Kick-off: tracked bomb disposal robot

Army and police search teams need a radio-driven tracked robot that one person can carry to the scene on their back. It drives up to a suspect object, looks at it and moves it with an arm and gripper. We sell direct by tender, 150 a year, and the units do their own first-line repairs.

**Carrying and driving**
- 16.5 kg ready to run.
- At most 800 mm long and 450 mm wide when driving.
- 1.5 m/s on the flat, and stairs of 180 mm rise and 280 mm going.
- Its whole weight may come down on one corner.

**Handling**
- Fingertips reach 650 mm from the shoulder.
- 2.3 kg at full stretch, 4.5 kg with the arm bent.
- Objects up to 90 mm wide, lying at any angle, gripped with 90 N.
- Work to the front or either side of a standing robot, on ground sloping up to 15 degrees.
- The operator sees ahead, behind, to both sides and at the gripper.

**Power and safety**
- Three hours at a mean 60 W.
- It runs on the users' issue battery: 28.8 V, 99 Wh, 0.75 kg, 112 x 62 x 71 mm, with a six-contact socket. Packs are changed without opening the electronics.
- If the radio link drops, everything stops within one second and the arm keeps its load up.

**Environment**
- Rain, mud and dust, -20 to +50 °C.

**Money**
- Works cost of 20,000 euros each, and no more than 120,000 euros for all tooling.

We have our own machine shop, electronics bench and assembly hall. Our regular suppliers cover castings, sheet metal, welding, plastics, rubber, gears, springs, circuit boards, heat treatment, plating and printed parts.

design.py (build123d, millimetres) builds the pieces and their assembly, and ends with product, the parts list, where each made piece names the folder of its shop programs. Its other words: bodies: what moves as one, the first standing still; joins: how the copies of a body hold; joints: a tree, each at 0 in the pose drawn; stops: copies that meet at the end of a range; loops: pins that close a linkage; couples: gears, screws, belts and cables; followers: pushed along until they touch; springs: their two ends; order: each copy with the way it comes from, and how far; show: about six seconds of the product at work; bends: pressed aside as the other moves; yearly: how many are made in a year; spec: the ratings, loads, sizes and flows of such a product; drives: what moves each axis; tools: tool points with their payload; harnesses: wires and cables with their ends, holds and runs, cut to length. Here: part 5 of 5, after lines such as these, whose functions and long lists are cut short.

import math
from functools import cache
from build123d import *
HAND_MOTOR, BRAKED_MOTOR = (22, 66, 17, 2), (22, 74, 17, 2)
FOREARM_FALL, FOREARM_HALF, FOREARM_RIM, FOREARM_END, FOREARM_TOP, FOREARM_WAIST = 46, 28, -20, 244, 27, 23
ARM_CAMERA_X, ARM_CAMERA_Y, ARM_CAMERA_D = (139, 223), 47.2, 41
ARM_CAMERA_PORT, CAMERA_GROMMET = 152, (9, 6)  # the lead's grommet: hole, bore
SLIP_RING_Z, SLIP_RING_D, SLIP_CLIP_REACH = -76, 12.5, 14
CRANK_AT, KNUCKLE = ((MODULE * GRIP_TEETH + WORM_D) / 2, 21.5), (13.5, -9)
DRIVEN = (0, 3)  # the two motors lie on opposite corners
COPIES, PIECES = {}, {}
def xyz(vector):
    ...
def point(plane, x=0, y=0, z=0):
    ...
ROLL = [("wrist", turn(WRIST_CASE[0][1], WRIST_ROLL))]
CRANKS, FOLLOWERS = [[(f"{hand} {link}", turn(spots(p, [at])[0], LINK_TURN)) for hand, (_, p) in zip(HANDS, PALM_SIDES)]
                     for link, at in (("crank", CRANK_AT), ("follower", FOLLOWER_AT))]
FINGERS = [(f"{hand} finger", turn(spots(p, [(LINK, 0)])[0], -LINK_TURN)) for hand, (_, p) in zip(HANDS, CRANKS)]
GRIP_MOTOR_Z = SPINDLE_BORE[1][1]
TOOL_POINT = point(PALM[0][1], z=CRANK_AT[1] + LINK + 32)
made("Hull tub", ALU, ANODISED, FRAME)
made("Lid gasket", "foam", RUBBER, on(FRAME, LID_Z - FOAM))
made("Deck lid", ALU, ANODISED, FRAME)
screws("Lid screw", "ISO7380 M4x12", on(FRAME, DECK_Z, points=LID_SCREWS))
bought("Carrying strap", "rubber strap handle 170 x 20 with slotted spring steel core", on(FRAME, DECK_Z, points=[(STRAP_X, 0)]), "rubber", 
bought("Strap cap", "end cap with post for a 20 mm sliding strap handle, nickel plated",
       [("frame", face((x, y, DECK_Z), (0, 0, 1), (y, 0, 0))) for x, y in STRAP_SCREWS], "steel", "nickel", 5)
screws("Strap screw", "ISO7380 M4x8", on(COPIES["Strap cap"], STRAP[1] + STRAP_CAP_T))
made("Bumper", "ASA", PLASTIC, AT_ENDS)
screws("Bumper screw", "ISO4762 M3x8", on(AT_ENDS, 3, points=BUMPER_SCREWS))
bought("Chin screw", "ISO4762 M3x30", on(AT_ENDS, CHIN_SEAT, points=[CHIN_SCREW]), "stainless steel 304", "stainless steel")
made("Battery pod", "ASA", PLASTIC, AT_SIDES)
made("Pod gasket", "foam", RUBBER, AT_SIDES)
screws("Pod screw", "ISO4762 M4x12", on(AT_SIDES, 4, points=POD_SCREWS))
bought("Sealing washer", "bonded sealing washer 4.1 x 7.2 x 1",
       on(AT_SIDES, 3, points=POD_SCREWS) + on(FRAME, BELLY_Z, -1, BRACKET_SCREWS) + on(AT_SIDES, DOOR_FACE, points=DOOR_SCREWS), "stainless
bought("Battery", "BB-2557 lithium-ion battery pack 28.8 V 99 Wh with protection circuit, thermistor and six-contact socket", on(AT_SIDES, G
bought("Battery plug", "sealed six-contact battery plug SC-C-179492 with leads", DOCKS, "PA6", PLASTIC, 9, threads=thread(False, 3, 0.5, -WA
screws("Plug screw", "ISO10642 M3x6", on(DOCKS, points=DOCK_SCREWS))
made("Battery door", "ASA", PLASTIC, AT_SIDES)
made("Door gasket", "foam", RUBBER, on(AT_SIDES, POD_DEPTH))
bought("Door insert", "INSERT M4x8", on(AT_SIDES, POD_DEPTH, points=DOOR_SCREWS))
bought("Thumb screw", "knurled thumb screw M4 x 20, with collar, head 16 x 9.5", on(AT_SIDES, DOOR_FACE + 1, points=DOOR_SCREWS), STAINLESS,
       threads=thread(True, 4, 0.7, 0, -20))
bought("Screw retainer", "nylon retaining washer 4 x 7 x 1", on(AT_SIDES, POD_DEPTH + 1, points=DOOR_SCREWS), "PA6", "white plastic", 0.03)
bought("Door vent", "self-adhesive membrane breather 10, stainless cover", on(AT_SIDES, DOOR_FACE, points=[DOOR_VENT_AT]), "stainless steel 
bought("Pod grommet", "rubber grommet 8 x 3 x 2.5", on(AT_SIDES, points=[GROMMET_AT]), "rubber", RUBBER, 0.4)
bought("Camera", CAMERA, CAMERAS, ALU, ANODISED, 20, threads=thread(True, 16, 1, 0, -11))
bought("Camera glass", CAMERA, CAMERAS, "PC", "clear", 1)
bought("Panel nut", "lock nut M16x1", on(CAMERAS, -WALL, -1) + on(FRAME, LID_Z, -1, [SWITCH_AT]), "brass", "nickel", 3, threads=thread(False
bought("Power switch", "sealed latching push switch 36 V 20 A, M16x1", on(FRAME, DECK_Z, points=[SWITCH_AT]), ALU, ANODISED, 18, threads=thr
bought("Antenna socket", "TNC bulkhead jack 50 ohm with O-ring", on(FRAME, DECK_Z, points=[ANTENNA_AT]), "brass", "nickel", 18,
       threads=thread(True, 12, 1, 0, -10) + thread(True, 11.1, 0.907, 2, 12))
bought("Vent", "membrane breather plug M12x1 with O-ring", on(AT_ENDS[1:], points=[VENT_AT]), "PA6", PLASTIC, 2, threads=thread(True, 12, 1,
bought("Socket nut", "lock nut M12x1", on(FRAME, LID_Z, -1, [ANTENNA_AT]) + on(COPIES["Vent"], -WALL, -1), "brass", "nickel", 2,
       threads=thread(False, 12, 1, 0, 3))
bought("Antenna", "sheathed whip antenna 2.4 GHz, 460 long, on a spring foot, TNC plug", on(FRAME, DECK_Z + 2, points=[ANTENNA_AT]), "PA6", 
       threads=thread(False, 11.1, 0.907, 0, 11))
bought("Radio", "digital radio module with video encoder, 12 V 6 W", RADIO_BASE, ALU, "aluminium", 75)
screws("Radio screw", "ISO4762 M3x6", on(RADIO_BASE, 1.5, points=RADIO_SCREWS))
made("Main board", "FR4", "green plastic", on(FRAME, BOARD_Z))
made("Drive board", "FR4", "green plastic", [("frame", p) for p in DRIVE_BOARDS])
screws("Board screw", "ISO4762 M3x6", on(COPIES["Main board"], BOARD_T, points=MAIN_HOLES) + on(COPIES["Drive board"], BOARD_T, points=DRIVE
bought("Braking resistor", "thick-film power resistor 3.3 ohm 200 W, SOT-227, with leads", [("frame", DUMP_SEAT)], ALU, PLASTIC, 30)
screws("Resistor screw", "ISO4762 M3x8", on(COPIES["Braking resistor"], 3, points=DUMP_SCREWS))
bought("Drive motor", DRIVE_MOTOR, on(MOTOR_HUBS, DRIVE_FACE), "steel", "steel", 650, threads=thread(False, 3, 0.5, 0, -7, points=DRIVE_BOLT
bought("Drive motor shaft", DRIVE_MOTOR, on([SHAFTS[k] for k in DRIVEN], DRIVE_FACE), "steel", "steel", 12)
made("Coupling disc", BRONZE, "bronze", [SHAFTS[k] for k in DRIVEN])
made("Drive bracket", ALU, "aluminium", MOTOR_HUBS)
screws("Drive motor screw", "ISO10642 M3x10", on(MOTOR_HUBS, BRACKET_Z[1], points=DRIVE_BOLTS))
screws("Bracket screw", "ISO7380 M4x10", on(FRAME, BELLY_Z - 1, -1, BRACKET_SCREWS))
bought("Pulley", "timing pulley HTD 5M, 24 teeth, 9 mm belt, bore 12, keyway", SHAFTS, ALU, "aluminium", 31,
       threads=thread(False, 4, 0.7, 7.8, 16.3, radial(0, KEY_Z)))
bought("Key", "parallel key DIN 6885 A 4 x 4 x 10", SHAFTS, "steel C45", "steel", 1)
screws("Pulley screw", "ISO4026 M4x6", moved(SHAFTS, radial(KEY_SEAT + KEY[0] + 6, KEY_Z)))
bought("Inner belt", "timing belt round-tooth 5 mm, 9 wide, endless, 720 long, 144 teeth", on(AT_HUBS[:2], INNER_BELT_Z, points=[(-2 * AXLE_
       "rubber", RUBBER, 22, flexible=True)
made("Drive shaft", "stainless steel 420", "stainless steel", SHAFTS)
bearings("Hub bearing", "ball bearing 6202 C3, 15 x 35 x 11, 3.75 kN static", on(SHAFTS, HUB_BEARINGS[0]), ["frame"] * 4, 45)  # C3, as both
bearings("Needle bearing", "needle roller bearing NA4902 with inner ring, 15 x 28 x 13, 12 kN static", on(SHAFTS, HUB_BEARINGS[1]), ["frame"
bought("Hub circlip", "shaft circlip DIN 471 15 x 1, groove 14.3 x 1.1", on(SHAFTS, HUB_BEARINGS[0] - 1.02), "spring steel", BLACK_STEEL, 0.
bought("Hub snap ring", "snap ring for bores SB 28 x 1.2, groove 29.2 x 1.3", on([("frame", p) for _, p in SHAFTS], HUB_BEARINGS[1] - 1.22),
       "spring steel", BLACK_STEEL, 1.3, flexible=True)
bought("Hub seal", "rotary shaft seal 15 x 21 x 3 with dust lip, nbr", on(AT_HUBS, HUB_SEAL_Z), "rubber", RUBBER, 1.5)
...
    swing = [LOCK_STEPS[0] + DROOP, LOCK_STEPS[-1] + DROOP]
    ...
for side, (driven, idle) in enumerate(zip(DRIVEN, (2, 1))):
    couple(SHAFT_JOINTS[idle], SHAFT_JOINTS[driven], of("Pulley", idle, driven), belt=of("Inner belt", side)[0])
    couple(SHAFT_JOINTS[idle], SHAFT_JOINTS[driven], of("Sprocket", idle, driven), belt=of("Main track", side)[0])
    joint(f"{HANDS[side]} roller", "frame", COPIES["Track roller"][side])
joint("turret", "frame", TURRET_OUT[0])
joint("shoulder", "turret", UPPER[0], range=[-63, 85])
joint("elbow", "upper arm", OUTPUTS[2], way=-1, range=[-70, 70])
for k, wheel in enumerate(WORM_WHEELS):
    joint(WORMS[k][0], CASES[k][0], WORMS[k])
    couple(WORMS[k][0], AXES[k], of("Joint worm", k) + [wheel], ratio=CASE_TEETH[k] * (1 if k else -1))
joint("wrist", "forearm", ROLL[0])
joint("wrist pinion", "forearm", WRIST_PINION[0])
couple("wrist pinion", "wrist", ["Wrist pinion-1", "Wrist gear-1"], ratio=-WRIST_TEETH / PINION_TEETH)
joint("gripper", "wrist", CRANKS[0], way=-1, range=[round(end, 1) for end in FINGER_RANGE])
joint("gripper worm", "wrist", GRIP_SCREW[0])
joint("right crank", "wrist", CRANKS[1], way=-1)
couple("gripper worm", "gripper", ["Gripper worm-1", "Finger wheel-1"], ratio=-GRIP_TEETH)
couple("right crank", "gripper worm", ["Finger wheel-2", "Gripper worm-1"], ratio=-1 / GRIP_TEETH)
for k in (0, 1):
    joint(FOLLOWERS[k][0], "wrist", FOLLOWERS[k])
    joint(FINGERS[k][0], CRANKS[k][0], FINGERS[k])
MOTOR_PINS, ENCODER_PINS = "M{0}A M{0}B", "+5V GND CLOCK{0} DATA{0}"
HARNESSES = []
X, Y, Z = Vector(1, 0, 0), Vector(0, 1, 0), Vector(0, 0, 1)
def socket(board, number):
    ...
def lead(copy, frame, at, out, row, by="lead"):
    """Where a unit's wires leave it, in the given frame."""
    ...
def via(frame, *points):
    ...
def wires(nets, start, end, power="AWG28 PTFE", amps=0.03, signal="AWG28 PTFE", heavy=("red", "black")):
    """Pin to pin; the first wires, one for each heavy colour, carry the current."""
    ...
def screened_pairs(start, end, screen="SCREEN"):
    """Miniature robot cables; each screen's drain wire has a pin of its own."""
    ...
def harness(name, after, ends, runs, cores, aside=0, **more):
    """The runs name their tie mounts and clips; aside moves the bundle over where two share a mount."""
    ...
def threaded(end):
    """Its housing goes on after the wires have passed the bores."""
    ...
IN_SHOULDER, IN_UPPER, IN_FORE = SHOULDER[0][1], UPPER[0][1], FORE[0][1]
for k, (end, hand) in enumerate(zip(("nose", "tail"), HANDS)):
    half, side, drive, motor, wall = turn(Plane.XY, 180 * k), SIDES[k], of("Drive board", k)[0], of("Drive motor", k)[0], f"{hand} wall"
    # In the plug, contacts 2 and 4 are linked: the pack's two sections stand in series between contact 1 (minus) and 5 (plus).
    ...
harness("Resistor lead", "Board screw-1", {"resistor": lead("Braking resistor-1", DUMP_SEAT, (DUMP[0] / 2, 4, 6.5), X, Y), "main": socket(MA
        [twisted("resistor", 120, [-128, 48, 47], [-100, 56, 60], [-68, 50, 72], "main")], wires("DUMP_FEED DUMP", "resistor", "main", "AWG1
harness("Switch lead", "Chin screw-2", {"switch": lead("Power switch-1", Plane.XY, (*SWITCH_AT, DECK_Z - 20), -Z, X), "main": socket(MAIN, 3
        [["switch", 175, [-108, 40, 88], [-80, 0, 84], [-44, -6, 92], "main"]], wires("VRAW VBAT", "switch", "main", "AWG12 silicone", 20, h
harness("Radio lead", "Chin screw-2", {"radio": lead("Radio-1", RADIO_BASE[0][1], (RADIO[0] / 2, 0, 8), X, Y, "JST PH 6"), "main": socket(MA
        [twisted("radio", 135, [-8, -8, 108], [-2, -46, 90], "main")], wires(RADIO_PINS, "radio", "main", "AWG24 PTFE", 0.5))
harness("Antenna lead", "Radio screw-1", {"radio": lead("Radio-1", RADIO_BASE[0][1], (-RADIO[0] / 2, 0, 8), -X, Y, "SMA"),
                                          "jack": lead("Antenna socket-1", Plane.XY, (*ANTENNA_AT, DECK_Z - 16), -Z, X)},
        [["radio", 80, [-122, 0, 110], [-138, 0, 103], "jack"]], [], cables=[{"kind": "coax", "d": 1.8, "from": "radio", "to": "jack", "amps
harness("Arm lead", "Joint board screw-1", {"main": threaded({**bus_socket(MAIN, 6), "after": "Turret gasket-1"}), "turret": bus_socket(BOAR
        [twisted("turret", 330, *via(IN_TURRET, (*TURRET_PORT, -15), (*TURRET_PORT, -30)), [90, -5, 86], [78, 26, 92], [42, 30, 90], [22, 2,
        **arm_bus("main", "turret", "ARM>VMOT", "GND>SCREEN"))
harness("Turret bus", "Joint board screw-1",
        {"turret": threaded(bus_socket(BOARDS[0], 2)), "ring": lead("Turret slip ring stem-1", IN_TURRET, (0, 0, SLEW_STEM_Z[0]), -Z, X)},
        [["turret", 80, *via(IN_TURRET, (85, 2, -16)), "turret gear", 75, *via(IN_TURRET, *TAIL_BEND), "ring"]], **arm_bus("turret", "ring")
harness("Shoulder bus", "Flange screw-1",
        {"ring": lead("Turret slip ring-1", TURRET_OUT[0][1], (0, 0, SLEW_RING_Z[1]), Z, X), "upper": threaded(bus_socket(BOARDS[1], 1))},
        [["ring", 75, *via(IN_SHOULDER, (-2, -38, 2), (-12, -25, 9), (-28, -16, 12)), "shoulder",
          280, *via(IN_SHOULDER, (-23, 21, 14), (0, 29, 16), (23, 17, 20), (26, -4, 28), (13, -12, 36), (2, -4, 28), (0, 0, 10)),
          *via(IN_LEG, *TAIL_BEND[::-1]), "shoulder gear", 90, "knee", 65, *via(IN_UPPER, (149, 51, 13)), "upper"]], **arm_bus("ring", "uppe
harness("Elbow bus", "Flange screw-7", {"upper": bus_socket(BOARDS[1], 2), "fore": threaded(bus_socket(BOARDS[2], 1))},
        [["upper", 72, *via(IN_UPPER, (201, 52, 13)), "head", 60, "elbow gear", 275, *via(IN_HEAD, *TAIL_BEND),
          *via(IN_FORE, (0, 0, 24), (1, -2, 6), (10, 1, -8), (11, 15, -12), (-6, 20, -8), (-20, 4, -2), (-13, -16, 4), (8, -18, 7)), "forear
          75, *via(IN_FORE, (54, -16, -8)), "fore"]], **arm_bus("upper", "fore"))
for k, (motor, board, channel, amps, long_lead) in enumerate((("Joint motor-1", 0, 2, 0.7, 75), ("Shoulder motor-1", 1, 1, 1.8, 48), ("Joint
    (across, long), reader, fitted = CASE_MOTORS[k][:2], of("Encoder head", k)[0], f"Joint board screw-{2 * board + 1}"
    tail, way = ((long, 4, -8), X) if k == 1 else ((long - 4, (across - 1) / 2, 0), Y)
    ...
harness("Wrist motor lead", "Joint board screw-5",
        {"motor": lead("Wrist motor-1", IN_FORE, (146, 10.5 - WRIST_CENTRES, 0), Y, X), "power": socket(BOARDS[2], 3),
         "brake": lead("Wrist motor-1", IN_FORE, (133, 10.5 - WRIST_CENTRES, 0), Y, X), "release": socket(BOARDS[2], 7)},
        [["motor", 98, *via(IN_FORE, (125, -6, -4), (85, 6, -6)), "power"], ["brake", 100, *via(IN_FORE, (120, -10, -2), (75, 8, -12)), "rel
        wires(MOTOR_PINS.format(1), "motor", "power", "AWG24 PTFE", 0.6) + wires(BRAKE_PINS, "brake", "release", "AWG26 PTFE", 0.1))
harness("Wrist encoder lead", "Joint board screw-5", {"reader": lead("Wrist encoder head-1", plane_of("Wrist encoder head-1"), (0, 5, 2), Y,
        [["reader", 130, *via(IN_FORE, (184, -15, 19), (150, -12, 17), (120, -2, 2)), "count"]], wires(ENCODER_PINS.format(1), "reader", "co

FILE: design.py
harness("Slip ring lead", "Joint board screw-5",
        {"ring": lead("Slip ring-1", IN_FORE, (FOREARM_END + SLIP_RING_Z - 9, 0, 0), -X, Z), "power": socket(BOARDS[2], 4), "count": socket(BOARDS[2], 6)},
        [["ring", 33, "wrist", 60, *via(IN_FORE, (92, 11, -8)), "power"], ["wrist", 35, "count"]],
        wires(MOTOR_PINS.format(2), "ring", "power", "AWG26 PTFE", 0.65)
        + [[net, f"ring.{k + 3}", *rest] for k, (net, _, *rest) in enumerate(wires(ENCODER_PINS.format(2), "ring", "count"))])
harness("Gripper motor lead", "Wrist mount screw-1",
        {"ring": lead("Slip ring rotor-1", ROLL[0][1], (0, 0, SLIP_RING_Z + 18), Z, X),
         "motor": threaded(lead("Gripper motor-1", ROLL[0][1], (0, 4, GRIP_MOTOR_Z - HAND_MOTOR[1]), -Z, X, "JST SH 6"))},
        [["ring", 42, *via(ROLL[0][1], (5, -5, -52), (-2, -8, -52), (-8, -1, -54)), "motor"]],
        wires(f"{MOTOR_PINS} {ENCODER_PINS}".format(2), "ring", "motor", amps=0.65))
harness("Arm camera lead", "Camera screw-1",
        {"camera": lead("Arm camera-1", IN_FORE, (ARM_CAMERA_X[1] - 60, ARM_CAMERA_Y, 0), -X, Z), "bus": threaded(socket(BOARDS[2], 2))},
        [["camera", 120, *via(IN_FORE, (ARM_CAMERA_PORT, 34, 0), (ARM_CAMERA_PORT, 20, -1), (138, 0, -14), (108, -16, -10)), "bus"]],
        [["GND", "camera.2", "bus.2", "AWG26 PTFE black", 0.2], ["+12V", "camera.3", "bus.3", "AWG26 PTFE red", 0.2]], cables=screened_pairs("camera", "bus"))

product = {
    "name": "Tracked bomb disposal robot",
    "yearly": 150,
    "pieces": PIECES,
    "bodies": {body: [f"{name}-{k + 1}" for name, copies in COPIES.items() for k, copy in enumerate(copies) if copy[0] == body]
               for body in ["frame"] + [j["moves"] for j in JOINTS]},
    "joins": JOINS,
    "joints": JOINTS,
    "stops": STOPS,
    "couples": COUPLES,
    "followers": PULLED_BACK,
    "springs": SPRINGS,
    "bends": [list(pair) for pair in zip(of("Belt cord"), of("Idler"))],
    "loops": [{"between": [FINGERS[k][0], FOLLOWERS[k][0]], "at": point(FINGERS[k][1], *KNUCKLE), "axis": xyz(FINGERS[k][1].z_dir)} for k in (0, 1)],
    "drives": [
        *[{"joint": SHAFT_JOINTS[k], "by": of("Drive motor", m) + of("Drive motor shaft", m), "rated": 5.8, "peak": 8, "speed": 1560, "brake": True}
          for m, k in enumerate(DRIVEN)],
        # The worms lock themselves (lead angle 4.8 degrees). The shoulder's clutch slips at 42 N m, those of turret and elbow at 21.
        # Wrist and gripper have no clutch: their board limits the current to the peak. The gripper's torque is that of both cranks.
        {"joint": "turret", "by": ["Joint motor-1", "Joint motor shaft-1"], "rated": 10, "peak": 21, "speed": 24},
        {"joint": "shoulder", "by": ["Shoulder motor-1", "Shoulder motor shaft-1"], "rated": 35, "peak": 42, "speed": 18},
        {"joint": "elbow", "by": ["Joint motor-2", "Joint motor shaft-2"], "rated": 16, "peak": 21, "speed": 24},
        {"joint": "wrist", "by": ["Wrist motor-1", "Wrist motor shaft-1"], "rated": 3, "peak": 4.5, "speed": 90, "brake": True},
        {"joint": "gripper", "by": ["Gripper motor-1", "Gripper motor shaft-1"], "rated": 10.5, "peak": 13, "speed": 24}],
    "tools": [{"on": "Gripper palm-1", "at": TOOL_POINT, "payload_kg": 2.3}],
    "harnesses": HARNESSES,
    "order": ORDER,
    "show": [{"move": {"left drive": 240, "right drive": 240, "shoulder": 15, "elbow": 15, "gripper": 20}, "seconds": 1.2},
             {"move": {"shoulder": -15, "elbow": -8, "wrist": 80, "gripper": 36}, "seconds": 1.7},
             {"move": {"gripper": -2}, "seconds": 1.9},
             {"move": {"shoulder": 20, "elbow": 35, "turret": 45, "wrist": -10}, "seconds": 2},
             {"move": {"left drive": 0, "right drive": 0}, "seconds": 1}],
    "spec": {"grams": 16500, "volts": 28.8, "watts": 60, "run_hours": 3,
             "loads": [{"on": "Gripper palm-1", "newtons": 45, "way": [0, 0, -1], "at": TOOL_POINT}, {"joint": "front left extender", "newton_metres": 40}]},
}
